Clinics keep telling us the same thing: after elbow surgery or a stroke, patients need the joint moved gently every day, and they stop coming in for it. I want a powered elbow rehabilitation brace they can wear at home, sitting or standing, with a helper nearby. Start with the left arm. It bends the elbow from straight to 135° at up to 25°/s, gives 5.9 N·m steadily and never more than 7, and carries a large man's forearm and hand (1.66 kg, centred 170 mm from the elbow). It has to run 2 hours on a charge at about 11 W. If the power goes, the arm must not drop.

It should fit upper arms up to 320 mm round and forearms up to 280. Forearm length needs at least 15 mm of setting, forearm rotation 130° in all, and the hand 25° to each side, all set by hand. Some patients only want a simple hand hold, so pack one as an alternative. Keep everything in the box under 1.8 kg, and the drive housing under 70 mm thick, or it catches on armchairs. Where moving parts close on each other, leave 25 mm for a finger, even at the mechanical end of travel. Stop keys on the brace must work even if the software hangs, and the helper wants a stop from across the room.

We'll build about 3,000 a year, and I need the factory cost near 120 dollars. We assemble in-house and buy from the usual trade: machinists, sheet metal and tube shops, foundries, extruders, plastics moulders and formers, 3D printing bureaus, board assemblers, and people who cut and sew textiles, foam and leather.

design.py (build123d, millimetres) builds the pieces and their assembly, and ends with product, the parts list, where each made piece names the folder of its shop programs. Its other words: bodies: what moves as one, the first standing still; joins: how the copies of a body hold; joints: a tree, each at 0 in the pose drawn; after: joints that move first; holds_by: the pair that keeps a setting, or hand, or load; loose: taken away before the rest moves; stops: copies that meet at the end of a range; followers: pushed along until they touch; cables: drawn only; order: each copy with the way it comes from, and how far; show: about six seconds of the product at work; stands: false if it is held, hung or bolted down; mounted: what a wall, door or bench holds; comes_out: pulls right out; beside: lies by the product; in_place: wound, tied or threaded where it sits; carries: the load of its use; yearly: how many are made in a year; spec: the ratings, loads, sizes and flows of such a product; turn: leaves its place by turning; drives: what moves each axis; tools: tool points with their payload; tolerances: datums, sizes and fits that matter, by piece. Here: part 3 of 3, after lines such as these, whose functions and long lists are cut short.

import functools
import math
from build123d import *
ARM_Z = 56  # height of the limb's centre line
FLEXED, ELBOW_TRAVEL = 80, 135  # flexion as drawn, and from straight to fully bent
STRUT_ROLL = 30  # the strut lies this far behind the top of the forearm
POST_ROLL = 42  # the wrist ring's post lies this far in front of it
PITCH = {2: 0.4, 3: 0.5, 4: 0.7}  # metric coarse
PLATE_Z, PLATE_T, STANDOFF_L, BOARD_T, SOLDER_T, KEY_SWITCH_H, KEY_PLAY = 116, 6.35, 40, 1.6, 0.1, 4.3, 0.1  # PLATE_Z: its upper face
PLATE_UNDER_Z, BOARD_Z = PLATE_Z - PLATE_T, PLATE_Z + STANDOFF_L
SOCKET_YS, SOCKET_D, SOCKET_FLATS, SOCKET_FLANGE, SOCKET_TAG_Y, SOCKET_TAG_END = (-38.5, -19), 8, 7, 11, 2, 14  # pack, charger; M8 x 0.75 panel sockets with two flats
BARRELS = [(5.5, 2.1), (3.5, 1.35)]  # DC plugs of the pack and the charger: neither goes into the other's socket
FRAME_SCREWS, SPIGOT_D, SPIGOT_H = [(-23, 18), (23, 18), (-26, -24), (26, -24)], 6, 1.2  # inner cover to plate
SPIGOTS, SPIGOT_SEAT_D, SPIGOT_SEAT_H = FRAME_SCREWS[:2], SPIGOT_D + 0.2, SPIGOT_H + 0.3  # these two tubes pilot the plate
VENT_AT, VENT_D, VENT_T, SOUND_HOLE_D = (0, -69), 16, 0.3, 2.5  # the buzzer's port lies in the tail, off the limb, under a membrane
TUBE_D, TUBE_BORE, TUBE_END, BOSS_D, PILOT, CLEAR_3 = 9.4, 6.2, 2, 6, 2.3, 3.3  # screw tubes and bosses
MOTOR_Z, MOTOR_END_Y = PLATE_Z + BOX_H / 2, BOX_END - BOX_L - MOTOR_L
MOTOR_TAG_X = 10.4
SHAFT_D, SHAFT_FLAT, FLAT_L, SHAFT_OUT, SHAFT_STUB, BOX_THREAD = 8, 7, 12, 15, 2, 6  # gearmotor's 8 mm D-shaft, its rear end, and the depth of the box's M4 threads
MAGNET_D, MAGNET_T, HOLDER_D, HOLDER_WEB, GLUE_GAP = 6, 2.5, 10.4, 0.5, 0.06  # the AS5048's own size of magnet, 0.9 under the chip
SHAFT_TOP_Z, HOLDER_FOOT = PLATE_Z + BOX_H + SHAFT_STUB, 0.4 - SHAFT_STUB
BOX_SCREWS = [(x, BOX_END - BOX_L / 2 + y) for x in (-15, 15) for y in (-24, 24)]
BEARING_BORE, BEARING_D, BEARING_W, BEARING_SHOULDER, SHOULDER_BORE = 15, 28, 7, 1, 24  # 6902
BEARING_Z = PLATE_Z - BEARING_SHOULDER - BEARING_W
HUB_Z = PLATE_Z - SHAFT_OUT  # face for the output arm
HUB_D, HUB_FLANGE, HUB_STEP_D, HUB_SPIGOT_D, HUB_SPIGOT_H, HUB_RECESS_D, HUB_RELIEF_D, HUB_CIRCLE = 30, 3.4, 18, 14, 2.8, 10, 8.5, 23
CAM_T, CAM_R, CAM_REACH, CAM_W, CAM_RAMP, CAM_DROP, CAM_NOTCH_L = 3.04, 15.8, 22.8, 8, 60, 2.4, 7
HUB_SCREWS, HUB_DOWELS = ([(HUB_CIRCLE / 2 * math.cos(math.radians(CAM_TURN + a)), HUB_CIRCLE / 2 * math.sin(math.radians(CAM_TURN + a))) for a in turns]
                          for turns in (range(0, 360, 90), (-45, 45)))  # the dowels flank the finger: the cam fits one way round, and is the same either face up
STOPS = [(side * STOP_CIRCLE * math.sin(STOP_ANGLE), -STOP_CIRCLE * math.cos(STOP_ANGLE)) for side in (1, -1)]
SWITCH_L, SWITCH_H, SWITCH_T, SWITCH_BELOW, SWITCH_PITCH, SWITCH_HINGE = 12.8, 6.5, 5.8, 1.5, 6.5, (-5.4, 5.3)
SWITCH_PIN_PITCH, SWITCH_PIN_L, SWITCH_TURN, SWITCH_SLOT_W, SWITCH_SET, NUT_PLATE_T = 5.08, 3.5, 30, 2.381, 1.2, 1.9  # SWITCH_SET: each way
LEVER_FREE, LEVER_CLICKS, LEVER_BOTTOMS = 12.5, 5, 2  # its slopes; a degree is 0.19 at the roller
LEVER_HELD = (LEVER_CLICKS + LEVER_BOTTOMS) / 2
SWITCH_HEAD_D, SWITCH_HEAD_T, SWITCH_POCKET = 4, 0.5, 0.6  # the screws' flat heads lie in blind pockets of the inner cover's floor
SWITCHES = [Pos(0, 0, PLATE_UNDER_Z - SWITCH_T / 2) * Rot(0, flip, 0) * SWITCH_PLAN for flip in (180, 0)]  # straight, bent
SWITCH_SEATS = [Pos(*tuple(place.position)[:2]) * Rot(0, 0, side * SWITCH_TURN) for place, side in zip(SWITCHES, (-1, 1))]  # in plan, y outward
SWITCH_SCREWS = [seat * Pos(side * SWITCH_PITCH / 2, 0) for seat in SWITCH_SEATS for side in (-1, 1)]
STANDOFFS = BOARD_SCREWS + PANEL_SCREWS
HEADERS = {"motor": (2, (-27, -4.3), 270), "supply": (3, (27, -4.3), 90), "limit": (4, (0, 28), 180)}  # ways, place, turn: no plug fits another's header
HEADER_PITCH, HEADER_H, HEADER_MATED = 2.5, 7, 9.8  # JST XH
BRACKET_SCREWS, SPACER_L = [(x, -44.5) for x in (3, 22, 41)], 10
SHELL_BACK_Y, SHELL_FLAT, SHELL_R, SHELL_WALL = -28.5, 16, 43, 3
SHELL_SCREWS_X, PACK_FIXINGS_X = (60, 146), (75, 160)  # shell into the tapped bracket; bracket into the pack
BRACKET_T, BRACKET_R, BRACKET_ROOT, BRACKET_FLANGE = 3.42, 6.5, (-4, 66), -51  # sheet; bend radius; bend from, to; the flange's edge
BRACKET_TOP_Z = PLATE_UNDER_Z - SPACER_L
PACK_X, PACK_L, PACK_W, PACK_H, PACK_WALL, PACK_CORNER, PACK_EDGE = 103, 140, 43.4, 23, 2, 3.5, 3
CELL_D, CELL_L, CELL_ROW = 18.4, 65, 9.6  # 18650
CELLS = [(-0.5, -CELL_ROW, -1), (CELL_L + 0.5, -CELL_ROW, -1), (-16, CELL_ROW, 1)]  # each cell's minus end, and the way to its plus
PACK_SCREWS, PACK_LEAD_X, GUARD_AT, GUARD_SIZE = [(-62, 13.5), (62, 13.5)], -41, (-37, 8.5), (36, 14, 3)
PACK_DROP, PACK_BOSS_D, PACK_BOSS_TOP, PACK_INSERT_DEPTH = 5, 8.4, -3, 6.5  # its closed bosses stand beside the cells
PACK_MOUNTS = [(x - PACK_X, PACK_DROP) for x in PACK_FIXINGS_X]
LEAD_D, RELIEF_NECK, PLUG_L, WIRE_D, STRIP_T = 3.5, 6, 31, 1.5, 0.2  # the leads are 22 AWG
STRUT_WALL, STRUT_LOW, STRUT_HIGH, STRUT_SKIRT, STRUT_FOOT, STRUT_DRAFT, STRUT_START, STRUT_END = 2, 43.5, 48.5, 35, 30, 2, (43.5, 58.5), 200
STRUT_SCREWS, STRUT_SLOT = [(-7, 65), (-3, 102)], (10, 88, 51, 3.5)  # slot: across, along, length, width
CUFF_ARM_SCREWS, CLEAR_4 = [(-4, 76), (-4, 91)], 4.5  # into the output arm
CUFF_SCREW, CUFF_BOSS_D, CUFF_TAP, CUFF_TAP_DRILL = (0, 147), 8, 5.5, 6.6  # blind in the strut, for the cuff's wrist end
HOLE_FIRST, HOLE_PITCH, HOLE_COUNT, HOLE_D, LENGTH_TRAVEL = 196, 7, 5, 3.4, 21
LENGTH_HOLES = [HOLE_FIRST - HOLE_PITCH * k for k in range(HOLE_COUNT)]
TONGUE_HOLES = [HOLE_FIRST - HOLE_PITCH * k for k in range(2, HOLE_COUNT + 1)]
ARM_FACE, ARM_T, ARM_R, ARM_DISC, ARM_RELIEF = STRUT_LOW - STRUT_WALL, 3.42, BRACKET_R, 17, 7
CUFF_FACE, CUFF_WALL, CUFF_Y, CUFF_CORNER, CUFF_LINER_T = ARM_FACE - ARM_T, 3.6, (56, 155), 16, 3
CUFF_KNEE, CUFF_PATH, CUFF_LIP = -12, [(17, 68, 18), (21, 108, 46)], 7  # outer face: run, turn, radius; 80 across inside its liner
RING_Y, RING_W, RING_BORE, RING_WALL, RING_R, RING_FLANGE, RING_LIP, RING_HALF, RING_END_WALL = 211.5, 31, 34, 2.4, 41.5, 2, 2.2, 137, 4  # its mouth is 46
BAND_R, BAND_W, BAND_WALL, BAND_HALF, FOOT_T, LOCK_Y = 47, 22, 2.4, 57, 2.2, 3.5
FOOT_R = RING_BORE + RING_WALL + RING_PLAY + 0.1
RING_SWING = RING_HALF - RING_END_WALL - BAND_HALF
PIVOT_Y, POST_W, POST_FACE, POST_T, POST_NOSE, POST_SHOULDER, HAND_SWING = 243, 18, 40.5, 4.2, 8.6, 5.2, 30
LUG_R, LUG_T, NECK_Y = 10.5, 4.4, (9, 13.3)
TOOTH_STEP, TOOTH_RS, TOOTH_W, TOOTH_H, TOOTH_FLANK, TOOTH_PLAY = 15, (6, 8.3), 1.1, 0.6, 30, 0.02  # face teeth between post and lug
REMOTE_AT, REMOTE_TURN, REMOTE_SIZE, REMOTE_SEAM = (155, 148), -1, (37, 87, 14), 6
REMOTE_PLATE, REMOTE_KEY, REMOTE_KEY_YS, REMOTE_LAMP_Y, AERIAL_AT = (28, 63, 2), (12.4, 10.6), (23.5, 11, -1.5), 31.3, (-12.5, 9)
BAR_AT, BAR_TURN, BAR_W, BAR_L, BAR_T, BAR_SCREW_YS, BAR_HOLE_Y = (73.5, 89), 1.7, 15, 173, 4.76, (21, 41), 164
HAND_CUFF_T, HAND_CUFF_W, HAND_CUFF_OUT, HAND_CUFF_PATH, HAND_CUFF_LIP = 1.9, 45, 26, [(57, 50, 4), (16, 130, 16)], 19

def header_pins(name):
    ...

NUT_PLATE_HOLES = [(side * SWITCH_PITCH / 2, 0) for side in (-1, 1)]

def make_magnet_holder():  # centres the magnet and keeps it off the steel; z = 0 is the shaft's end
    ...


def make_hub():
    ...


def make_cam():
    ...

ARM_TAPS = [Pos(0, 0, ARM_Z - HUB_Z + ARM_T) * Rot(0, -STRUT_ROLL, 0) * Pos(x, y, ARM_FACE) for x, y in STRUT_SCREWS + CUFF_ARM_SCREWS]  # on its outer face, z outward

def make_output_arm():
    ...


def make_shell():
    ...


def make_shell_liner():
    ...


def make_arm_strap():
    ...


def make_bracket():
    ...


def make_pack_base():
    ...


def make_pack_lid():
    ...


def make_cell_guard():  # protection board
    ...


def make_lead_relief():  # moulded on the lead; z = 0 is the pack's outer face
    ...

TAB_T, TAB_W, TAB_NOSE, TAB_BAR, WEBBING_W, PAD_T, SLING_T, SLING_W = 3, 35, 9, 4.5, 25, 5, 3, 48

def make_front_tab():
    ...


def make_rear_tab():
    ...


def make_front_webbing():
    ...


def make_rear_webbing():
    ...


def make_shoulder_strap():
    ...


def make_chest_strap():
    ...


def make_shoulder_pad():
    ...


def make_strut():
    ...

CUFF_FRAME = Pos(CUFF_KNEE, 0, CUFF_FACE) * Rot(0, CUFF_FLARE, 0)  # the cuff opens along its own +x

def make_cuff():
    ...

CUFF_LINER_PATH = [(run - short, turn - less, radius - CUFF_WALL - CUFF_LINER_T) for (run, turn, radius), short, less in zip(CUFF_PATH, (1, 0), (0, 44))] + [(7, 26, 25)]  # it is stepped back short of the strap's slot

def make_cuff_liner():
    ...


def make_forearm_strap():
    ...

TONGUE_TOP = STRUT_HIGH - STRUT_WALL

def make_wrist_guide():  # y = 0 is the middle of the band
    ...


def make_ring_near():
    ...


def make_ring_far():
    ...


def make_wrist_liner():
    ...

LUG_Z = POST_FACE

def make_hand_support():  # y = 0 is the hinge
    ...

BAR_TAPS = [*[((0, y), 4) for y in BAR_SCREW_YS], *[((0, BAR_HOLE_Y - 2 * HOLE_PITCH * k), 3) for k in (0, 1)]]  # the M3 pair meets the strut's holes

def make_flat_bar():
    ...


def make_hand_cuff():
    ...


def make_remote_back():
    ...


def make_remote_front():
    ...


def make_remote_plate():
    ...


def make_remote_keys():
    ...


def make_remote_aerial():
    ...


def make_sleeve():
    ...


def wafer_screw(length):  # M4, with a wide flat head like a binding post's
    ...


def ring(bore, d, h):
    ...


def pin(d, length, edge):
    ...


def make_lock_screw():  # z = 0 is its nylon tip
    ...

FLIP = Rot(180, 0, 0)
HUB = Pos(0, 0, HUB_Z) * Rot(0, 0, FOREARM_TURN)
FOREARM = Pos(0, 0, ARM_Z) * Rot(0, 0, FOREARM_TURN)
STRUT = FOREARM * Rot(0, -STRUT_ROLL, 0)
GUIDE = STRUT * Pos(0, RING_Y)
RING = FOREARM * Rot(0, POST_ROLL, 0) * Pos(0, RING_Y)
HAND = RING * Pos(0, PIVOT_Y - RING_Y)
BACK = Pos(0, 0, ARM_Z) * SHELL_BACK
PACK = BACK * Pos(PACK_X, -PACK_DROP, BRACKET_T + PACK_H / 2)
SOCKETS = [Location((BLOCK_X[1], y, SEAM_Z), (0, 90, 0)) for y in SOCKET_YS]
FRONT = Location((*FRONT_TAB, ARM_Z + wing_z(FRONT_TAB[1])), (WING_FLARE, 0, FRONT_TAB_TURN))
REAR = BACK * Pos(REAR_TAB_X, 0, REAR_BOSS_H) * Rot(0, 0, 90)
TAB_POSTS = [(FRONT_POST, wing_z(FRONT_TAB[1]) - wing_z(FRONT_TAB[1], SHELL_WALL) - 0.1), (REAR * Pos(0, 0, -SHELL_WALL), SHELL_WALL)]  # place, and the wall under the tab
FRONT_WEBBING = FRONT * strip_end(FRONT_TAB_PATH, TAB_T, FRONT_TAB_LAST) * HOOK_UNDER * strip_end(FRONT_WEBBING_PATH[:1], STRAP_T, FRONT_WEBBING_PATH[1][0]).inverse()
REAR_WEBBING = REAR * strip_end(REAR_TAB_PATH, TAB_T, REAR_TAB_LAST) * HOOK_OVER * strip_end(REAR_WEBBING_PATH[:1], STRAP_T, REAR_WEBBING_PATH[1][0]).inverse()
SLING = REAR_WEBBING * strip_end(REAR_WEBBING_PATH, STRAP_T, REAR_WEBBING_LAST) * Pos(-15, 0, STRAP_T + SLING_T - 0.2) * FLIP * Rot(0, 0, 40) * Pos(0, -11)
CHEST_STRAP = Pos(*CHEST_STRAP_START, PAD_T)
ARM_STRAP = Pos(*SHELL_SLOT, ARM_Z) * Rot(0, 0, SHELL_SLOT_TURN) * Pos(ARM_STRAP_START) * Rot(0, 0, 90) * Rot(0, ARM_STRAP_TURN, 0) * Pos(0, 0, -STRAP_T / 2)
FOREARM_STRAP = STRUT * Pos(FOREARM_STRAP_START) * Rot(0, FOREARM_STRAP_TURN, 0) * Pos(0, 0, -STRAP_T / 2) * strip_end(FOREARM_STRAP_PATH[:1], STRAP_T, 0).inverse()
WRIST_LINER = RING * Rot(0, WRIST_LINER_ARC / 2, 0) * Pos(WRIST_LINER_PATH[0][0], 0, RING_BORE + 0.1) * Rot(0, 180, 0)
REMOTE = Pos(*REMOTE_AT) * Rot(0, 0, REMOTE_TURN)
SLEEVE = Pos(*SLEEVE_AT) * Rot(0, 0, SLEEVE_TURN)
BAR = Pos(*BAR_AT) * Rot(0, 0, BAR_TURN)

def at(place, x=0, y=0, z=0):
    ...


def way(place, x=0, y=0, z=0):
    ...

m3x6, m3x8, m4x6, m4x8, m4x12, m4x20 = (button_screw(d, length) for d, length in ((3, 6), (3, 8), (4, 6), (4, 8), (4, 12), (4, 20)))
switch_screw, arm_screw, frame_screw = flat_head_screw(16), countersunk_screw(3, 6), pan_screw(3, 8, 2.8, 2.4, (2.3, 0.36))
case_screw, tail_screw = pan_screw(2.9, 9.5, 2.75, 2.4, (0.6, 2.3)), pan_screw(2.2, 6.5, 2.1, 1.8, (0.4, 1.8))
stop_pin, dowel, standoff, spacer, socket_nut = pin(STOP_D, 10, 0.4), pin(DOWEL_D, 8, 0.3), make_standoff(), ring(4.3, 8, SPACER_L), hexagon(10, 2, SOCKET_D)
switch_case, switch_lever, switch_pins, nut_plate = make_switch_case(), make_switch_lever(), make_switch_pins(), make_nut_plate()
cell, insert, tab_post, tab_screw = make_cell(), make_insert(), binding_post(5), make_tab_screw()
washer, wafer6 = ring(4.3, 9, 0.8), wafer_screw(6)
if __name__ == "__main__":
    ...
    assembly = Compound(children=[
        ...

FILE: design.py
        Pos(0, 0, SHAFT_TOP_Z) * make_magnet_holder(),  # Magnet holder-1
        Pos(0, 0, SHAFT_TOP_Z + HOLDER_WEB) * pin(MAGNET_D, MAGNET_T, 0.15),  # Sensor magnet-1
        *[Pos(x, y, PLATE_UNDER_Z) * FLIP * m4x12 for x, y in BOX_SCREWS],  # Gearbox screw
        Pos(0, 0, BEARING_Z) * ring(19.6, BEARING_D, BEARING_W),  # Bearing outer ring-1
        Pos(0, 0, BEARING_Z) * ring(BEARING_BORE, 19.2, BEARING_W),  # Bearing inner ring-1
        *[Pos(x, y, PLATE_Z - 10.7) * stop_pin for x, y in STOPS],  # Stop pin
        *[place * switch_case for place in SWITCHES],  # Limit switch
        *[place * switch_lever for place in SWITCHES],  # Limit switch lever
        *[place * switch_pins for place in SWITCHES],  # Limit switch pins
        *[Pos(0, 0, PLATE_Z) * seat * nut_plate for seat in SWITCH_SEATS],  # Nut plate

        *[Pos(0, 0, PLATE_UNDER_Z - SWITCH_T) * place * FLIP * switch_screw for place in SWITCH_SCREWS],  # Switch screw
        HUB * make_hub(),  # Hub-1
        HUB * Pos(0, 0, HUB_FLANGE) * make_cam(),  # Cam-1
        *[HUB * Pos(x, y, HUB_FLANGE + CAM_T - 8.2) * dowel for x, y in HUB_DOWELS],  # Hub dowel
        HUB * FLIP * washer,  # Shaft washer-1
        HUB * Pos(0, 0, -0.8) * FLIP * m4x8,  # Shaft screw-1
        HUB * Pos(0, 0, -ARM_T) * make_output_arm(),  # Output arm-1
        *[HUB * Pos(x, y, 0.04 - ARM_T) * FLIP * arm_screw for x, y in HUB_SCREWS],  # Arm screw
        *[Pos(x, y, BRACKET_TOP_Z) * spacer for x, y in BRACKET_SCREWS],  # Spacer
        *[Pos(x, y, BRACKET_TOP_Z - BRACKET_T) * FLIP * washer for x, y in BRACKET_SCREWS],  # Bracket washer
        *[Pos(x, y, BRACKET_TOP_Z - BRACKET_T - 0.8) * FLIP * m4x20 for x, y in BRACKET_SCREWS],  # Bracket screw
        BACK * make_bracket(),  # Bracket-1
        Pos(0, 0, ARM_Z) * make_shell(),  # Shell-1
        BACK * Pos(0, 0, -SHELL_WALL) * FLIP * Rot(0, 0, -90) * make_shell_liner(),  # Shell liner-1
        ARM_STRAP * make_arm_strap(),  # Arm strap-1
        *[BACK * Pos(x, 0, -SHELL_WALL) * FLIP * wafer6 for x in SHELL_SCREWS_X],  # Shell screw
        *[BACK * Pos(x, 0) * FLIP * m3x8 for x in PACK_FIXINGS_X],  # Pack screw
        *[PACK * Pos(x, y, -PACK_H / 2) * FLIP * insert for x, y in PACK_MOUNTS],  # Pack insert
        PACK * make_pack_base(),  # Pack base-1
        PACK * make_pack_lid(),  # Pack lid-1
        *[PACK * Pos(x, y, TUBE_END) * case_screw for x, y in PACK_SCREWS],  # Case screw
        *[PACK * Pos(x, y, PACK_WALL + (CELL_D - PACK_H) / 2 + 0.1) * Rot(0, 90 * plus, 0) * cell for x, y, plus in CELLS],  # Cell
        PACK * Pos(*GUARD_AT, PACK_BOSS_TOP) * make_cell_guard(),  # Protection board-1
        PACK * Pos(PACK_LEAD_X, PACK_W / 2) * Rot(-90, 0, 0) * make_lead_relief(),  # Lead relief-1
        FRONT * make_front_tab(),  # Front tab-1
        REAR * make_rear_tab(),  # Rear tab-1
        *[place * tab_post for place, _ in TAB_POSTS],  # Tab post
        *[place * Pos(0, 0, wall + TAB_T) * Rot(0, 0, 35) * tab_screw for place, wall in TAB_POSTS],  # Tab screw
        FRONT_WEBBING * make_front_webbing(),  # Front webbing-1
        REAR_WEBBING * make_rear_webbing(),  # Rear webbing-1
        SLING * make_shoulder_strap(),  # Shoulder strap-1
        Location() * make_shoulder_pad(),  # Shoulder pad-1
        CHEST_STRAP * make_chest_strap(),  # Chest strap-1
        STRUT * make_strut(),  # Strut-1
        STRUT * CUFF_FRAME * make_cuff(),  # Forearm cuff-1
        STRUT * Pos(CUFF_KNEE + CUFF_LINER_PATH[0][0], 0, CUFF_FACE - CUFF_WALL) * Rot(0, 180, 0) * make_cuff_liner(),  # Cuff liner-1
        FOREARM_STRAP * make_forearm_strap(),  # Forearm strap-1
        *[STRUT * Pos(x, y, STRUT_LOW) * m4x6 for x, y in STRUT_SCREWS],  # Post screw
        STRUT * Pos(*CUFF_SCREW, CUFF_FACE - CUFF_WALL) * FLIP * wafer_screw(8),  # Cuff screw-1
        *[STRUT * Pos(x, y, CUFF_FACE - CUFF_WALL) * FLIP * wafer6 for x, y in CUFF_ARM_SCREWS],  # Short cuff screw
        GUIDE * make_wrist_guide(),  # Wrist guide-1
        *[STRUT * Pos(0, y, TONGUE_TOP) * insert for y in TONGUE_HOLES],  # Insert
        GUIDE * Pos(0, LOCK_Y, FOOT_R + 4.2) * insert,  # Insert-5
        *[STRUT * Pos(0, y, STRUT_HIGH) * m3x6 for y in LENGTH_HOLES[2::2]],  # Length screw
        GUIDE * Pos(0, LOCK_Y, RING_BORE + RING_WALL - 0.04) * make_lock_screw(),  # Lock screw-1
        RING * Rot(0, 0, 180) * make_ring_near(),  # Wrist ring near half-1
        RING * make_ring_far(),  # Wrist ring far half-1
        WRIST_LINER * make_wrist_liner(),  # Wrist liner-1
        HAND * make_hand_support(),  # Hand support-1
        HAND * Pos(0, 0, POST_FACE - POST_T) * FLIP * insert,  # Pivot insert-1
        HAND * Pos(0, 0, LUG_Z + LUG_T) * m3x8,  # Pivot screw-1
        BAR * make_flat_bar(),  # Flat bar-1
        BAR * Pos(HAND_CUFF_OUT, sum(BAR_SCREW_YS) / 2, BAR_T) * Rot(0, 0, 180) * make_hand_cuff(),  # Hand cuff-1
        *[BAR * Pos(0, y, BAR_T + HAND_CUFF_T) * m4x6 for y in BAR_SCREW_YS],  # Bar screw
        REMOTE * make_remote_back(),  # Remote back-1
        REMOTE * make_remote_front(),  # Remote front-1
        REMOTE * Pos(0, 0, REMOTE_SIZE[2] - 1.5) * make_remote_plate(),  # Remote plate-1
        REMOTE * Pos(0, 0, REMOTE_SIZE[2] - 1.5) * make_remote_keys(),  # Remote keys-1
        REMOTE * Location((AERIAL_AT[0], 30, AERIAL_AT[1]), (-90, 0, 0)) * make_remote_aerial(),  # Remote aerial-1
        SLEEVE * make_sleeve(),  # Sleeve-1
    ])


def copies(name, *numbers):
    return [f"{name}-{n}" for n in numbers or (1,)]


def made(folder, material, finish, **more):
    return {"folder": folder, "material": material, "finish": finish, **more}


def bought(name, finish=None, material=None, grams=None, **more):
    return {"bought": name, **{key: value for key, value in (("finish", finish), ("material", material), ("grams", grams)) if value}, **more}


def thread(d, pitch, start, end, male=False):
    return {"male": male, "d": d, "pitch": pitch, "from": list(start), "to": list(end)}


def put(names, towards, travel):
    return {"put": names, "from": list(towards), "travel": travel}


def cable(d, finish, *points, place=Location()):
    """A lead on the upper arm through points, each with its direction after it where that matters."""
    spots = [Vector(p[:3]) for p in points]
    steps = [(b - a).normalized() for a, b in zip(spots, spots[1:])]
    ways = [Vector(p[3:]) if p[3:] else before + after for p, before, after in zip(points, [steps[0], *steps], [*steps, steps[-1]])]
    return {"d": d, "finish": finish, "through": [["upper arm", at(place, *p), way(place, *w.normalized())] for p, w in zip(spots, ways)]}


def wire(colour, header, pin, *points):
    """A lead that ends in one way of a header's plug; it is slack enough for the plug to be drawn."""
    return cable(WIRE_D, f"{colour} plastic", *points, (*header_pins(header)[pin], BOARD_Z - HEADER_MATED, *Z))


def switch_pin(n, side):
    return (*at(SWITCHES[n], side * SWITCH_PIN_PITCH, -SWITCH_BELOW - SWITCH_PIN_L), *(Vector(way(SWITCHES[n], y=-1)) + Z))


def socket_tag(n, side):
    return (*at(SOCKETS[n], 0, side * SOCKET_TAG_Y, -SOCKET_TAG_END), *MINUS_X)


BLACK, BLACK_CLOTH, BLACK_FOAM, BLACK_STEEL = "#17181a plastic", "black fabric", "black foam", "blackened steel"
# The gearmotor gives 23.4 N m for the 6.3 A over its idle current: 3.7 N m an ampere, or 27 % of what a gear without loss would, so its worm locks itself.
GEARMOTOR = "worm gear motor 12 V, 670:1, 8.3 rpm, 23.4 N m and 6.5 A at stall, 58 x 40, double shaft 8 mm with M4 end hole"
LIMIT_SWITCH = "subminiature roller lever switch 12.8 x 5.8, 3 A, closed when pressed"
RADIO = "433 MHz radio remote, 3 keys, telescopic aerial"
X, Y, Z, MINUS_X, MINUS_Y, MINUS_Z = (1, 0, 0), (0, 1, 0), (0, 0, 1), (-1, 0, 0), (0, -1, 0), (0, 0, -1)
ALONG, OUTWARD, INWARD = way(FOREARM, y=1), way(STRUT, z=1), way(STRUT, z=-1)
ELBOW_RANGE = [FLEXED - ELBOW_TRAVEL, FLEXED]  # positive straightens
RING_RANGE = [-RING_SWING - STRUT_ROLL - POST_ROLL, RING_SWING - STRUT_ROLL - POST_ROLL]
BACKED_OUT = {"near length screw": 13 * 360, "far length screw": 13 * 360}
FIVE, LUG_LIFT, LOOSENED = range(1, 6), 0.8, {"pivot screw": 2 * 360}
LOOSE = {"spare cuff": ["Flat bar-1", "Hand cuff-1", *copies("Bar screw", 1, 2)], "sleeve": ["Sleeve-1"],
         "remote": ["Remote back-1", "Remote front-1", "Remote plate-1", "Remote keys-1", "Remote aerial-1"]}

product = {
    "name": "Powered elbow rehabilitation brace",
    "yearly": 3000,
    "pieces": {
        "Inner cover": made("inner_cover", "ABS", BLACK),
        "Outer cover": made("outer_cover", "ABS", BLACK),
        "Motor saddle": made("motor_saddle", "ABS", BLACK),
        "Panel film": made("panel_film", "PC", "#2b2d31 plastic", flexible=True),
        "Light guide": made("light_guide", "PC", "white plastic"),
        "Light mask": made("light_mask", "foam", BLACK_FOAM),
        "Control board": made("control_board", "FR4", "green plastic"),
        "Drive plate": made("drive_plate", "aluminium 6061-T6", "aluminium", threads=[thread(d, PITCH[d], (x, y, SPIGOT_SEAT_H * ((x, y) in SPIGOTS)), (x, y, PLATE_T))
                                                                                      for points, d in ((BRACKET_SCREWS, 4), (STANDOFFS + FRAME_SCREWS, 3)) for x, y in points]),
        "Nut plate": made("nut_plate", "mild steel S235", BLACK_STEEL, threads=[thread(2, PITCH[2], (x, y, 0), (x, y, NUT_PLATE_T)) for x, y in NUT_PLATE_HOLES]),
        "Magnet holder": made("magnet_holder", "ABS", BLACK),
        "Hub": made("hub", "free-cutting steel 11SMnPb30", BLACK_STEEL, threads=[thread(3, 0.5, (x, y, 0), (x, y, HUB_FLANGE)) for x, y in HUB_SCREWS]),
        "Cam": made("cam", "mild steel S235", BLACK_STEEL),
        "Output arm": made("output_arm", "structural steel S355", "black paint", threads=[thread(4, PITCH[4], at(place), at(place, z=-ARM_T)) for place in ARM_TAPS]),
        "Bracket": made("bracket", "structural steel S355", "black paint", threads=[thread(4, PITCH[4], (x, 0, 0), (x, 0, BRACKET_T)) for x in SHELL_SCREWS_X]),
        "Shell": made("shell", "ABS", BLACK),
        "Shell liner": made("shell_liner", "foam", BLACK_FOAM),
        "Arm strap": made("arm_strap", "fabric", BLACK_CLOTH),
        "Pack base": made("pack_base", "ABS V0", BLACK),
        "Pack lid": made("pack_lid", "ABS V0", BLACK),
        "Front tab": made("front_tab", "leather", BLACK),
        "Rear tab": made("rear_tab", "leather", BLACK),
        "Front webbing": made("front_webbing", "fabric", BLACK_CLOTH),
        "Rear webbing": made("rear_webbing", "fabric", BLACK_CLOTH),
        "Shoulder strap": made("shoulder_strap", "fabric", BLACK_CLOTH),
        "Shoulder pad": made("shoulder_pad", "foam", BLACK_FOAM),
        "Chest strap": made("chest_strap", "fabric", BLACK_CLOTH),
        "Strut": made("strut", "aluminium A380", "black paint", threads=[thread(4, PITCH[4], (*CUFF_SCREW, CUFF_FACE), (*CUFF_SCREW, CUFF_FACE + CUFF_TAP))]),
        "Forearm cuff": made("forearm_cuff", "ABS", BLACK),
        "Cuff liner": made("cuff_liner", "foam", BLACK_FOAM),
        "Forearm strap": made("forearm_strap", "fabric", BLACK_CLOTH),
        "Wrist guide": made("wrist_guide", "PA6-GF30", BLACK),
        "Wrist ring near half": made("ring_near_half", "PA6-GF30", BLACK),
        "Wrist ring far half": made("ring_far_half", "PA6-GF30", BLACK),
        "Wrist liner": made("wrist_liner", "foam", BLACK_FOAM),
        "Hand support": made("hand_support", "PA6-GF30", BLACK),
        "Flat bar": made("flat_bar", "aluminium 6061-T6", "black paint", threads=[thread(d, PITCH[d], (*xy, 0), (*xy, BAR_T)) for xy, d in BAR_TAPS]),
        "Hand cuff": made("hand_cuff", "aluminium 5052-H32", "black paint"),
        "Gearbox": bought(GEARMOTOR, "zinc", "zinc", 230, threads=[thread(4, 0.7, (x, y, 0), (x, y, BOX_THREAD)) for x, y in BOX_SCREWS]),
        "Motor": bought(GEARMOTOR, "zinc steel", "steel", 160),
        "Motor tags": bought(GEARMOTOR, "brass", "brass"),
        "Output shaft": bought(GEARMOTOR, "steel", "steel", 19, threads=[thread(4, 0.7, (0, 0, -SHAFT_OUT), (0, 0, 9 - SHAFT_OUT))]),
        "Sensor magnet": bought("MAGNET 6x2.5"),  # magnetised across its diameter
        "Bearing outer ring": bought("BEARING 6902"),
        "Bearing inner ring": bought("BEARING 6902"),
        "Limit switch": bought(LIMIT_SWITCH, "black plastic", "PA6", 0.6),
        "Limit switch lever": bought(LIMIT_SWITCH, "stainless steel", "stainless steel", 0.1),
        "Limit switch pins": bought(LIMIT_SWITCH, "brass", "brass"),
        **{f"{name.capitalize()} {half}": bought(f"JST XH {ways}-way header and plug, 3 A", "white plastic", "PA6", 0.1 * ways) for name, (ways, *_) in HEADERS.items() for half in ("header", "plug")},
        "Vent membrane": bought(f"self-adhesive acoustic vent {VENT_D} mm, ePTFE membrane", BLACK_CLOTH, "fabric", 0.05),
        "Motor capacitor": bought("ceramic disc capacitor 100 nF 50 V, leaded", "#c98a3a plastic", "ceramic", 0.2),
        "Spring aerial": bought("433 MHz helical spring aerial 4.5 x 20, for soldering", "copper", "phosphor bronze", 0.5),
        **{name: bought(f"DC panel socket {barrel} x {pin_d}, M8 x 0.75 with two flats, 3 A", "nickel", "brass", 3, threads=[thread(SOCKET_D, 0.75, (0, 0, 0), (0, 0, -8), True)])
           for name, (barrel, pin_d) in zip(("DC socket", "Charge socket"), BARRELS)},
        "Socket nut": bought("panel nut M8 x 0.75", "nickel", "brass", 0.6, threads=[thread(SOCKET_D, 0.75, (0, 0, 0), (0, 0, 2))]),
        "DC plug": bought("DC plug 5.5 x 2.1, moulded on its lead, 3 A", "black rubber", "PVC", 4),
        "Lead relief": bought("strain relief grommet for a 3.5 mm lead", "black rubber", "rubber", 0.3),
        "Cell": bought("CELL 18650"),  # 3 Ah
        "Protection board": bought("3S lithium protection board with thermistor, 12.6 V 4 A", "green plastic", "FR4", 3),
        "Standoff": bought("hex standoff M3 x 40, with stud", "brass", "brass", 8.9,
                           threads=[thread(3, 0.5, (0, 0, 0), (0, 0, -6), True), thread(3, 0.5, (0, 0, STANDOFF_L), (0, 0, STANDOFF_L - 6))]),
        "Spacer": bought("aluminium round spacer M4 x 10, plain, outside 8", "aluminium", "aluminium", 0.97),
        "Tab post": bought("binding post M4 x 5", "brass", "brass", 1.1, threads=[thread(4, 0.7, (0, 0, 5), (0, 0, 0))]),
        "Tab screw": bought("slotted binding screw M4 x 5", "brass", "brass", 1.2, threads=[thread(4, 0.7, (0, 0, 0), (0, 0, -5), True)]),
        "Insert": bought("INSERT M3x4"),
        "Pack insert": bought("INSERT M3x4"),
        "Pivot insert": bought("INSERT M3x4"),
        "Lock screw": bought("set screw M3 x 8 with nylon tip", BLACK_STEEL, "steel", 0.3, threads=[thread(3, 0.5, (0, 0, 8), (0, 0, 0.75), True)]),
        "Stop pin": bought("hardened dowel pin 4 m6 x 10, steel, ISO 8734", "steel", "steel", 1),
        "Hub dowel": bought("ISO2338 3x8"),
        "Board screw": bought("ISO7380 M3x6"),
        "Panel screw": bought("ISO7380 M3x8"),
        "Length screw": bought("ISO7380 M3x6", BLACK_STEEL),
        "Frame screw": bought("ISO7045 M3x8", BLACK_STEEL),
        "Case screw": bought("TAPPING 2.9x9.5", BLACK_STEEL),
        "Tail screw": bought("TAPPING 2.2x6.5", BLACK_STEEL),
        "Gearbox screw": bought("ISO7380 M4x12"),
        "Switch screw": bought(f"ultra-low head socket screw M2 x 16, head {SWITCH_HEAD_D} x {SWITCH_HEAD_T}", "zinc steel", "steel", 0.4, threads=[thread(2, PITCH[2], (0, 0, 0), (0, 0, -16), True)]),
        "Shaft washer": bought("ISO7089 M4"),
        "Shaft screw": bought("ISO7380 M4x8", BLACK_STEEL),
        "Arm screw": bought("ISO10642 M3x6", BLACK_STEEL),
        "Bracket screw": bought("ISO7380 M4x20", BLACK_STEEL),
        "Bracket washer": bought("ISO7089 M4", BLACK_STEEL),
        "Shell screw": bought("wafer head screw M4 x 6, head 10", "stainless steel", "stainless steel", 1.3, threads=[thread(4, 0.7, (0, 0, 0), (0, 0, -6), True)]),
        "Cuff screw": bought("wafer head screw M4 x 8, head 10", BLACK_STEEL, "steel", 1.5, threads=[thread(4, 0.7, (0, 0, 0), (0, 0, -8), True)]),
        "Short cuff screw": bought("wafer head screw M4 x 6, head 10", "stainless steel", "stainless steel", 1.3, threads=[thread(4, 0.7, (0, 0, 0), (0, 0, -6), True)]),
        "Pack screw": bought("ISO7380 M3x8", "stainless steel"),
        "Post screw": bought("ISO7380 M4x6", BLACK_STEEL),
        "Pivot screw": bought("ISO7380 M3x8", BLACK_STEEL),
        "Bar screw": bought("ISO7380 M4x6", "stainless steel"),
        "Remote back": bought(RADIO, "white plastic", "ABS", 18),
        "Remote front": bought(RADIO, "white plastic", "ABS", 12),
        "Remote plate": bought(RADIO, "#b9bbb0 plastic", "ABS", 2),
        "Remote keys": bought(RADIO, "#4c5052 plastic", "silicone", 1),
        "Remote aerial": bought(RADIO, "chrome", "brass", 3),
        "Sleeve": bought("knitted elastic arm sleeve", BLACK_CLOTH, "fabric", 25),
    },
    "bodies": {
        "upper arm": ["Inner cover-1"],
        "forearm": ["Output shaft-1", "Magnet holder-1", "Sensor magnet-1", "Bearing inner ring-1", "Hub-1", "Cam-1", *copies("Hub dowel", 1, 2), "Shaft washer-1", "Shaft screw-1", "Output arm-1", *copies("Arm screw", 1, 2, 3, 4),
                    "Strut-1", "Forearm cuff-1", "Cuff liner-1", "Forearm strap-1", *copies("Post screw", 1, 2), "Cuff screw-1", *copies("Short cuff screw", 1, 2)],
        "wrist guide": ["Wrist guide-1", *copies("Insert", *FIVE), "Lock screw-1"],
        "wrist ring": ["Wrist ring near half-1", "Wrist ring far half-1", "Wrist liner-1", "Pivot insert-1"],
        "pivot screw": ["Pivot screw-1"],
        "hand": ["Hand support-1"],
        **LOOSE,
        "far length screw": ["Length screw-1"],
        "near length screw": ["Length screw-2"],
        "straight limit lever": ["Limit switch lever-1"],
        "bent limit lever": ["Limit switch lever-2"],
    },
    # The screws of shaft, output arm, gearbox, switches, bracket, shell, strut and cuff have a dry locking patch on their threads; no join names it
    "joins": [
        ["Panel film-1", "Outer cover-1", "glue"], ["Light mask-1", "Light guide-1", "glue"], ["Vent membrane-1", "Inner cover-1", "glue"],  # all are self-adhesive
        ["Motor capacitor-1", "Motor tags-1", "solder"],
        *[[part, "Control board-1", "solder"] for part in ("Motor header-1", "Supply header-1", "Limit header-1", "Spring aerial-1")],
        ["Sensor magnet-1", "Magnet holder-1", "glue"], ["Magnet holder-1", "Output shaft-1", "glue"],
        ["Hub-1", "Output shaft-1", "glue"],  # retaining compound fills the D-bore's play, so that the flat doesn't hammer
        ["Bearing outer ring-1", "Drive plate-1", "press"], ["Bearing inner ring-1", "Hub-1", "press"],
        *[[pin, "Drive plate-1", "press"] for pin in copies("Stop pin", 1, 2)],
        *[[pin, seat, "press"] for pin in copies("Hub dowel", 1, 2) for seat in ("Hub-1", "Cam-1")],
        ["DC plug-1", "DC socket-1", "press"],  # the socket's contact spring holds it, and it pulls out by hand
        *[[part, "Pack base-1", "glue"] for part in ("Protection board-1", *copies("Cell", 1, 2, 3))],  # bedded in silicone: the pack is changed as a whole
        *[[insert, "Wrist guide-1", "press"] for insert in copies("Insert", *FIVE)],  # set hot; the knurl that melts into the hole's wall isn't drawn
        *[[insert, "Pack base-1", "press"] for insert in copies("Pack insert", 1, 2)],  # set hot; the knurl that melts into the hole's wall isn't drawn
        ["Pivot insert-1", "Wrist ring far half-1", "press"],  # set hot; the knurl that melts into the hole's wall isn't drawn
        ["Wrist ring near half-1", "Wrist ring far half-1", "glue"],  # structural acrylic for nylon, in a lap of 650 mm2
        ["Wrist liner-1", "Wrist ring far half-1", "glue"], ["Shell liner-1", "Shell-1", "glue"], ["Cuff liner-1", "Forearm cuff-1", "glue"],
        ["Arm strap-1", "Shell-1", "sew"], ["Forearm strap-1", "Forearm cuff-1", "sew"],  # each is fast to itself round the slot's bar, by hook and loop
        ["Front webbing-1", "Front tab-1", "sew"], ["Rear webbing-1", "Rear tab-1", "sew"],  # each is box-stitched to itself behind its tab's bar
        ["Rear webbing-1", "Shoulder strap-1", "sew"],  # hook and loop, by which the harness's length is set
        ["Shoulder strap-1", "Shoulder pad-1", "sew"], ["Front webbing-1", "Shoulder pad-1", "sew"], ["Chest strap-1", "Shoulder pad-1", "sew"],
    ],
    "joints": [
        {"name": "elbow", "type": "hinge", "on": "upper arm", "moves": "forearm", "at": [0, 0, HUB_Z], "axis": Z, "range": ELBOW_RANGE},
        {"name": "length", "type": "slide", "on": "forearm", "moves": "wrist guide", "at": at(STRUT, 0, LENGTH_HOLES[3], TONGUE_TOP), "axis": ALONG, "range": [0, LENGTH_TRAVEL],
         "after": BACKED_OUT, "comes_out": True, "holds_by": ["Length screw-1", "Insert-1"]},
        # The screws ride with the guide; at the last step of length each goes into the next insert toward the elbow instead
        *[{"name": name, "type": "screw", "on": "wrist guide", "moves": name, "at": at(STRUT, 0, y, STRUT_HIGH), "axis": OUTWARD, "pitch": 0.5, "range": [0, turns], "comes_out": True}
          for (name, turns), y in zip(BACKED_OUT.items(), LENGTH_HOLES[:1:-2])],
        {"name": "forearm turn", "type": "hinge", "on": "wrist guide", "moves": "wrist ring", "at": at(RING), "axis": ALONG, "range": RING_RANGE, "holds_by": ["Lock screw-1", "Wrist ring far half-1"]},
        {"name": "pivot screw", "type": "screw", "on": "wrist ring", "moves": "pivot screw", "at": at(HAND, z=LUG_Z), "axis": way(HAND, z=1), "pitch": 0.5, "range": [0, 9 * 360], "comes_out": True},
        # With its screw loosened, the hand support lifts off the face teeth and is set in steps of 15 degrees
        {"name": "wrist", "type": "turn-slide", "on": "wrist ring", "moves": "hand", "at": at(HAND, z=LUG_Z), "axis": way(HAND, z=1), "range": {"slide": [0, LUG_LIFT], "turn": [-HAND_SWING, HAND_SWING]},
         "after": {**LOOSENED, "wrist.slide": LUG_LIFT}, "holds_by": ["Hand support-1", "Wrist ring far half-1"]},
        *[{"name": name, "type": "hinge", "on": "upper arm", "moves": f"{name} lever", "at": at(place, *SWITCH_HINGE), "axis": way(place, z=-1), "range": [LEVER_HELD - LEVER_FREE, LEVER_HELD - LEVER_BOTTOMS]}
          for name, place in zip(("straight limit", "bent limit"), SWITCHES)],
        *[{"name": name, "type": "slide", "on": "upper arm", "moves": name, "at": at(place), "axis": axis, "range": [0, 60], "loose": True}
          for name, place, axis in zip(LOOSE, (BAR, SLEEVE, REMOTE), (Y, Y, Z))],
    ],
    "stops": [
        *[{"joint": "forearm turn", "at": end, "between": ["Wrist ring far half-1", "Wrist guide-1"]} for end in RING_RANGE],
        *[{"joint": "wrist.turn", "at": end, "between": ["Hand support-1", "Wrist ring far half-1"]} for end in (-HAND_SWING, HAND_SWING)],
    ],
    "followers": [{"joint": name, "between": [f"Limit switch lever-{n}", "Cam-1"], "toward": -1} for n, name in enumerate(("straight limit", "bent limit"), 1)],
    "drives": [{"joint": "elbow", "by": ["Gearbox-1", "Output shaft-1"], "rated": 5.9, "peak": 7, "speed": 25, "brake": True}],  # the driver's current limit sets the peak; the self-locking worm is the only brake
    "tools": [{"on": "Forearm cuff-1", "at": at(FOREARM, y=170), "payload_kg": 1.66}],  # a large man's forearm and hand: 3.3 N m with the splint's weight and speeding up
    "carries": [{"on": ["Forearm cuff-1"], "newtons": 33, "way": way(FOREARM, x=-1)}],

    # Rails. 11.1 V, 3 A: three cells of 3 Ah, protection board, pack lead, plug, first socket, "supply" header, fuse F1. The controller ends the charge at 10 V.
    #   12.6 V, 1 A: the charger, which limits current and voltage itself, second socket, "supply" header, fuse F2, clamp D4, diode D1, to the pack.
    #   3.3 V, 0.1 A: regulator U1 on the board. Switched 3.3 V: Q1, with a soft start, feeds sensor, receiver and the bridge's current setting only while the power key has woken the controller.
    #   Motor rail, 11.1 V, 2.1 A: through Q2, only while the run latch U6 is set.
    # Motor, 2.1 A at most: bridge U3 with its current limit, "motor" header with suppressor D7 and capacitor C16, two leads along the left wall, a capacitor on its tags.
    # Limit switches: "limit" header; each opens the motor's circuit, whose current then freewheels through D8 or D9, and a diode lets it back off.
    # Angle sensor U4 (over the shaft's magnet), radio receiver U5 with its spring aerial, keys, lamps and buzzer are on the board, at the controller U2.
    # Stop: the pause key and the power key clear the latch by wire, whatever the controller does, and Q2 cuts the motor rail; a plugged-in charger and a reset keep it cleared.
    #   The remote's middle key clears it too: the receiver U5 decodes that key itself, and its output is wired to the latch. Only a fresh edge from the controller, after a start, sets the latch again.
    "cables": [
        cable(LEAD_D, "black rubber", (*at(SOCKETS[0], z=1.5 + PLUG_L), *X), (95, -26, 124), (104, -9, 120), (116, -4, 116), (128, -12, 112), (132, -28, 108), (127, -44, 104), (115, -53, 100), (100, -55, 98), (76, -50, 96),
              (*at(PACK, PACK_LEAD_X, PACK_W / 2 + 3), *MINUS_Z), (*at(PACK, PACK_LEAD_X, PACK_W / 2 - PACK_WALL - 1.6), *MINUS_Z)),
        wire("red", "supply", 0, socket_tag(0, 1), (31, -33, 125), (30, -24, 121), (30, -15, 122), (28, -8, 129)),
        wire("black", "supply", 1, socket_tag(0, -1), (29, -36, 124), (28, -25, 119.5), (31.5, -14, 119.5), (29.5, -5, 126)),
        wire("yellow", "supply", 2, socket_tag(1, 1), (32.5, -13.5, 126), (33, -4, 125), (29, -1, 132)),
        cable(WIRE_D, "black plastic", socket_tag(0, -1), (31.5, -37, 129), (31.5, -25, 129), (*socket_tag(1, -1)[:3], *X)),
        wire("red", "motor", 1, (-MOTOR_TAG_X, MOTOR_END_Y - 2.5, MOTOR_Z - 1.4, *MINUS_Z), (-14, -90, 122), (-20, -78, 124), (-26, -58, 128.5), (-29, -35, 130), (-30, -16, 124), (-28, -6.5, 130)),
        wire("black", "motor", 0, (MOTOR_TAG_X, MOTOR_END_Y - 2.5, MOTOR_Z - 1.4, *MINUS_Z), (3, -96, 121), (-9, -92, 118), (-19, -79, 121), (-26.5, -58, 126.5), (-30, -35, 128), (-31.5, -14, 121), (-28.5, -3.5, 128)),
        wire("blue", "limit", 0, switch_pin(0, 0), (13.2, 33.4, 114, *Z), (8, 32, 128)),
        wire("blue", "limit", 1, switch_pin(0, -1), (8.5, 35.8, 114, *Z), (3.5, 34, 128)),
        wire("white", "limit", 2, switch_pin(1, -1), (-8.5, 35.8, 114, *Z), (-3.5, 34, 128)),
        wire("white", "limit", 3, switch_pin(1, 0), (-13.2, 33.4, 114, *Z), (-8, 32, 128)),
        *[cable(*lead, place=PACK) for lead in [  # in the pack: the lead's cores, nickel strips and balance taps
            (WIRE_D, "red plastic", (PACK_LEAD_X - 0.8, PACK_W / 2 - PACK_WALL - 1.6, 0, *MINUS_Y), (-47, 13.5, -1.2, *MINUS_X)),
            (WIRE_D, "black plastic", (PACK_LEAD_X + 0.8, PACK_W / 2 - PACK_WALL - 1.6, 0, *MINUS_Y), (-35, 13.5, -1.2, *X)),
            (STRIP_T, "nickel", (-16.1, CELL_ROW, 0, *Z), (-17.4, CELL_ROW, 1.5, *MINUS_X), (-19.5, CELL_ROW, 0), (-22.5, CELL_ROW, -1.7, *MINUS_X)),
            (STRIP_T, "nickel", (-65.6, -CELL_ROW, 0, *Y), (-65.6, -1, 0, *Y), (-60, 3, -0.8), (-53, 4, -1.7, *X)),
            (STRIP_T, "nickel", (49.1, CELL_ROW, 0, *MINUS_Y), (51.5, 3, 1), (63, 1.5, 0), (65.6, -2, 0, *MINUS_Y), (65.6, -CELL_ROW, 0, *MINUS_Y)),
            (STRIP_T, "nickel", (0.5, -CELL_ROW, 0, *MINUS_X), (-0.5, -CELL_ROW, 0, *MINUS_X)),
            (0.8, "white plastic", (49.4, CELL_ROW, 2, 0, -1, 1), (49, 1, 7), (40, 0, 7, *MINUS_X), (-14, 0, 7, *MINUS_X), (-21, 3, 3), (-22, 3.5, -1.6, *MINUS_Z)),
            (0.8, "white plastic", (0, -CELL_ROW, -2, 0, 1, -1), (0, -3, -7), (-6, 0, -7.5, *MINUS_X), (-16, 0.8, -7.5), (-20.5, 3, -3.2, *Z))]],
    ],
    # The leads are soldered to motor and switches beforehand, and come with them; the sockets get theirs once their nuts are tight
    "order": [
        {"group": "hub", "steps": [{"put": ["Hub-1"]}, put(["Cam-1"], Z, 20), put(copies("Hub dowel", 1, 2), Z, 20)]},
        {"group": "drive", "steps": [
            {"put": ["Drive plate-1"]}, put(copies("Stop pin", 1, 2), MINUS_Z, 15), put(["Bearing outer ring-1", "Bearing inner ring-1"], MINUS_Z, 15),
            put(["@hub"], MINUS_Z, 25), put(["Gearbox-1", "Motor-1", "Motor tags-1", "Output shaft-1"], Z, 30), put(["Motor capacitor-1"], MINUS_Y, 10),
            put(["Shaft washer-1"], MINUS_Z, 10), put(["Shaft screw-1"], MINUS_Z, 15),
            put(copies("Gearbox screw", 1, 2, 3, 4), MINUS_Z, 25), put(["Magnet holder-1"], Z, 10), put(["Sensor magnet-1"], Z, 10), put(copies("Nut plate", 1, 2), Z, 45),
            *[put([f"Limit switch-{n}", f"Limit switch lever-{n}", f"Limit switch pins-{n}"], way(place, y=-1), 20) for n, place in enumerate(SWITCHES, 1)],
            put(copies("Switch screw", 1, 2, 3, 4), MINUS_Z, 25), put(copies("Standoff", 1, 2, 3, 4), Z, 50)]},
        {"group": "pack", "steps": [
            {"put": ["Pack base-1"]}, put(copies("Pack insert", 1, 2), Y, 15), put(copies("Cell", 1, 2, 3), MINUS_Y, 30), put(["Protection board-1"], MINUS_Y, 30), put(["Lead relief-1"], MINUS_Y, 20),
            put(["Pack lid-1"], MINUS_Y, 30), put(copies("Case screw", 3, 4), MINUS_Y, 30)]},
        {"group": "board", "steps": [{"put": ["Control board-1"]}, put(["Motor header-1", "Supply header-1", "Limit header-1", "Spring aerial-1"], MINUS_Z, 10)]},
        {"group": "panel", "steps": [{"put": ["Outer cover-1"]}, put(["Light guide-1"], MINUS_Z, 45), put(["Light mask-1"], MINUS_Z, 45)]},
        {"group": "ring", "steps": [
            {"put": ["Wrist guide-1"]}, put(copies("Insert", 1, 2, 3, 4), OUTWARD, 10), put(["Insert-5"], INWARD, 10),
            put(["Wrist ring near half-1"], way(FOREARM, y=-1), 80), put(["Wrist ring far half-1"], ALONG, 30), put(["Lock screw-1"], OUTWARD, 15),
            put(["Pivot insert-1"], way(HAND, z=-1), 10), put(["Hand support-1"], way(HAND, z=1), 75), put(["Pivot screw-1"], way(HAND, z=1), 20), {"put": ["Wrist liner-1"], "in_place": "opened"}]},
        {"put": ["Inner cover-1"]}, put(["Vent membrane-1"], Z, 35),
        put(["@drive"], Z, 60), put(copies("Frame screw", 1, 2, 3, 4), MINUS_Z, 25),
        put(["DC socket-1", "Charge socket-1"], X, 20), *[{"put": [nut], "path": [[-12, 0, 0], [0, 0, 40]]} for nut in copies("Socket nut", 1, 2)],
        put(["Motor saddle-1"], Z, 30), put(copies("Case screw", 1, 2), MINUS_Z, 40),
        put(["@board"], Z, 30), put(copies("Board screw", 1, 2), Z, 15),
        *[{"put": [f"{name.capitalize()} plug-1"], "path": [[0, 0, -7], [2 * x, 2 * y, 0]]} for name, (_, (x, y), _) in HEADERS.items()],
        put(["@panel"], Z, 45), put(copies("Panel screw", 1, 2), Z, 15), put(copies("Tail screw", 1, 2), Z, 20), put(["Panel film-1"], Z, 10),
        put(["Output arm-1"], MINUS_Z, 20), put(copies("Arm screw", 1, 2, 3, 4), MINUS_Z, 15),
        put(copies("Spacer", 1, 2, 3), MINUS_Z, 15), put(["Bracket-1"], MINUS_Z, 20), put(copies("Bracket washer", 1, 2, 3), MINUS_Z, 10), put(copies("Bracket screw", 1, 2, 3), MINUS_Z, 25),
        {"put": ["Shell-1"], "path": [[0, 3, 0], [200, 0, 0]]}, put(copies("Shell screw", 1, 2), Y, 20), put(["@pack"], MINUS_Y, 40), put(copies("Pack screw", 1, 2), Y, 20),
        put(["Strut-1"], OUTWARD, 20), put(copies("Post screw", 1, 2), OUTWARD, 15),
        {"put": ["Forearm cuff-1"], "path": [way(STRUT, z=-2), way(STRUT, y=160)]}, put(["Cuff screw-1", *copies("Short cuff screw", 1, 2)], INWARD, 15),
        put(["@ring"], ALONG, 60), put(copies("Length screw", 1, 2), OUTWARD, 15),
        put(["Tab post-1"], way(FRONT, z=-1), 15), put(["Front tab-1"], way(FRONT, z=1), 15), put(["Tab screw-1"], way(FRONT, z=1), 15),
        put(["Tab post-2"], Y, 15), put(["Rear tab-1"], MINUS_Y, 40), put(["Tab screw-2"], MINUS_Y, 15),
        put(["Shell liner-1"], Y, 100), put(["Cuff liner-1"], way(STRUT * CUFF_FRAME, x=1), 80),
        *[{"put": [strap], "in_place": "threaded"} for strap in ("Arm strap-1", "Forearm strap-1", "Front webbing-1", "Rear webbing-1", "Shoulder strap-1")],
        put(["Shoulder pad-1"], X, 150), put(["Chest strap-1"], X, 60), put(["DC plug-1"], X, 15),
        put(["Flat bar-1"], Y, 40), put(["Hand cuff-1"], Z, 60), put(copies("Bar screw", 1, 2), Z, 15),
        put(LOOSE["sleeve"], Z, 40), put(LOOSE["remote"], Z, 40),
    ],
    "show": [
        {"move": {**BACKED_OUT, **LOOSENED}, "seconds": 0.6}, {"move": {"length": 2 * HOLE_PITCH, "wrist.slide": LUG_LIFT}, "seconds": 0.5},
        {"move": {"forearm turn": -70, "wrist.turn": TOOTH_STEP}, "seconds": 1}, {"move": {"wrist.slide": 0}, "seconds": 0.1},
        {"move": dict.fromkeys({**BACKED_OUT, **LOOSENED}, 0), "seconds": 0.6}, {"light": True, "seconds": 0.3},
        {"move": {"elbow": FLEXED}, "seconds": 3.6}, {"move": {"elbow": 0}, "seconds": 3.6},
    ],
    "tolerances": {"together": [["Hub", "Cam"]]},  # the dowels' holes are reamed through both, and the two stay a pair
    "stands": False,
    "mounted": ["Shell-1"],  # the wearer's upper arm holds it
    "beside": [names[0] for names in LOOSE.values()],
    "spec": {"grams": 1700, "volts": 11.1, "watts": 11, "run_hours": 2,  # the mass is an estimate, with the loose things
             "loads": [{"joint": "elbow", "newton_metres": 7}, {"on": "Wrist ring far half-1", "newtons": 33, "way": way(FOREARM, x=-1)}, {"on": "Hand support-1", "newtons": 24, "way": way(FOREARM, x=-1)}]},
}
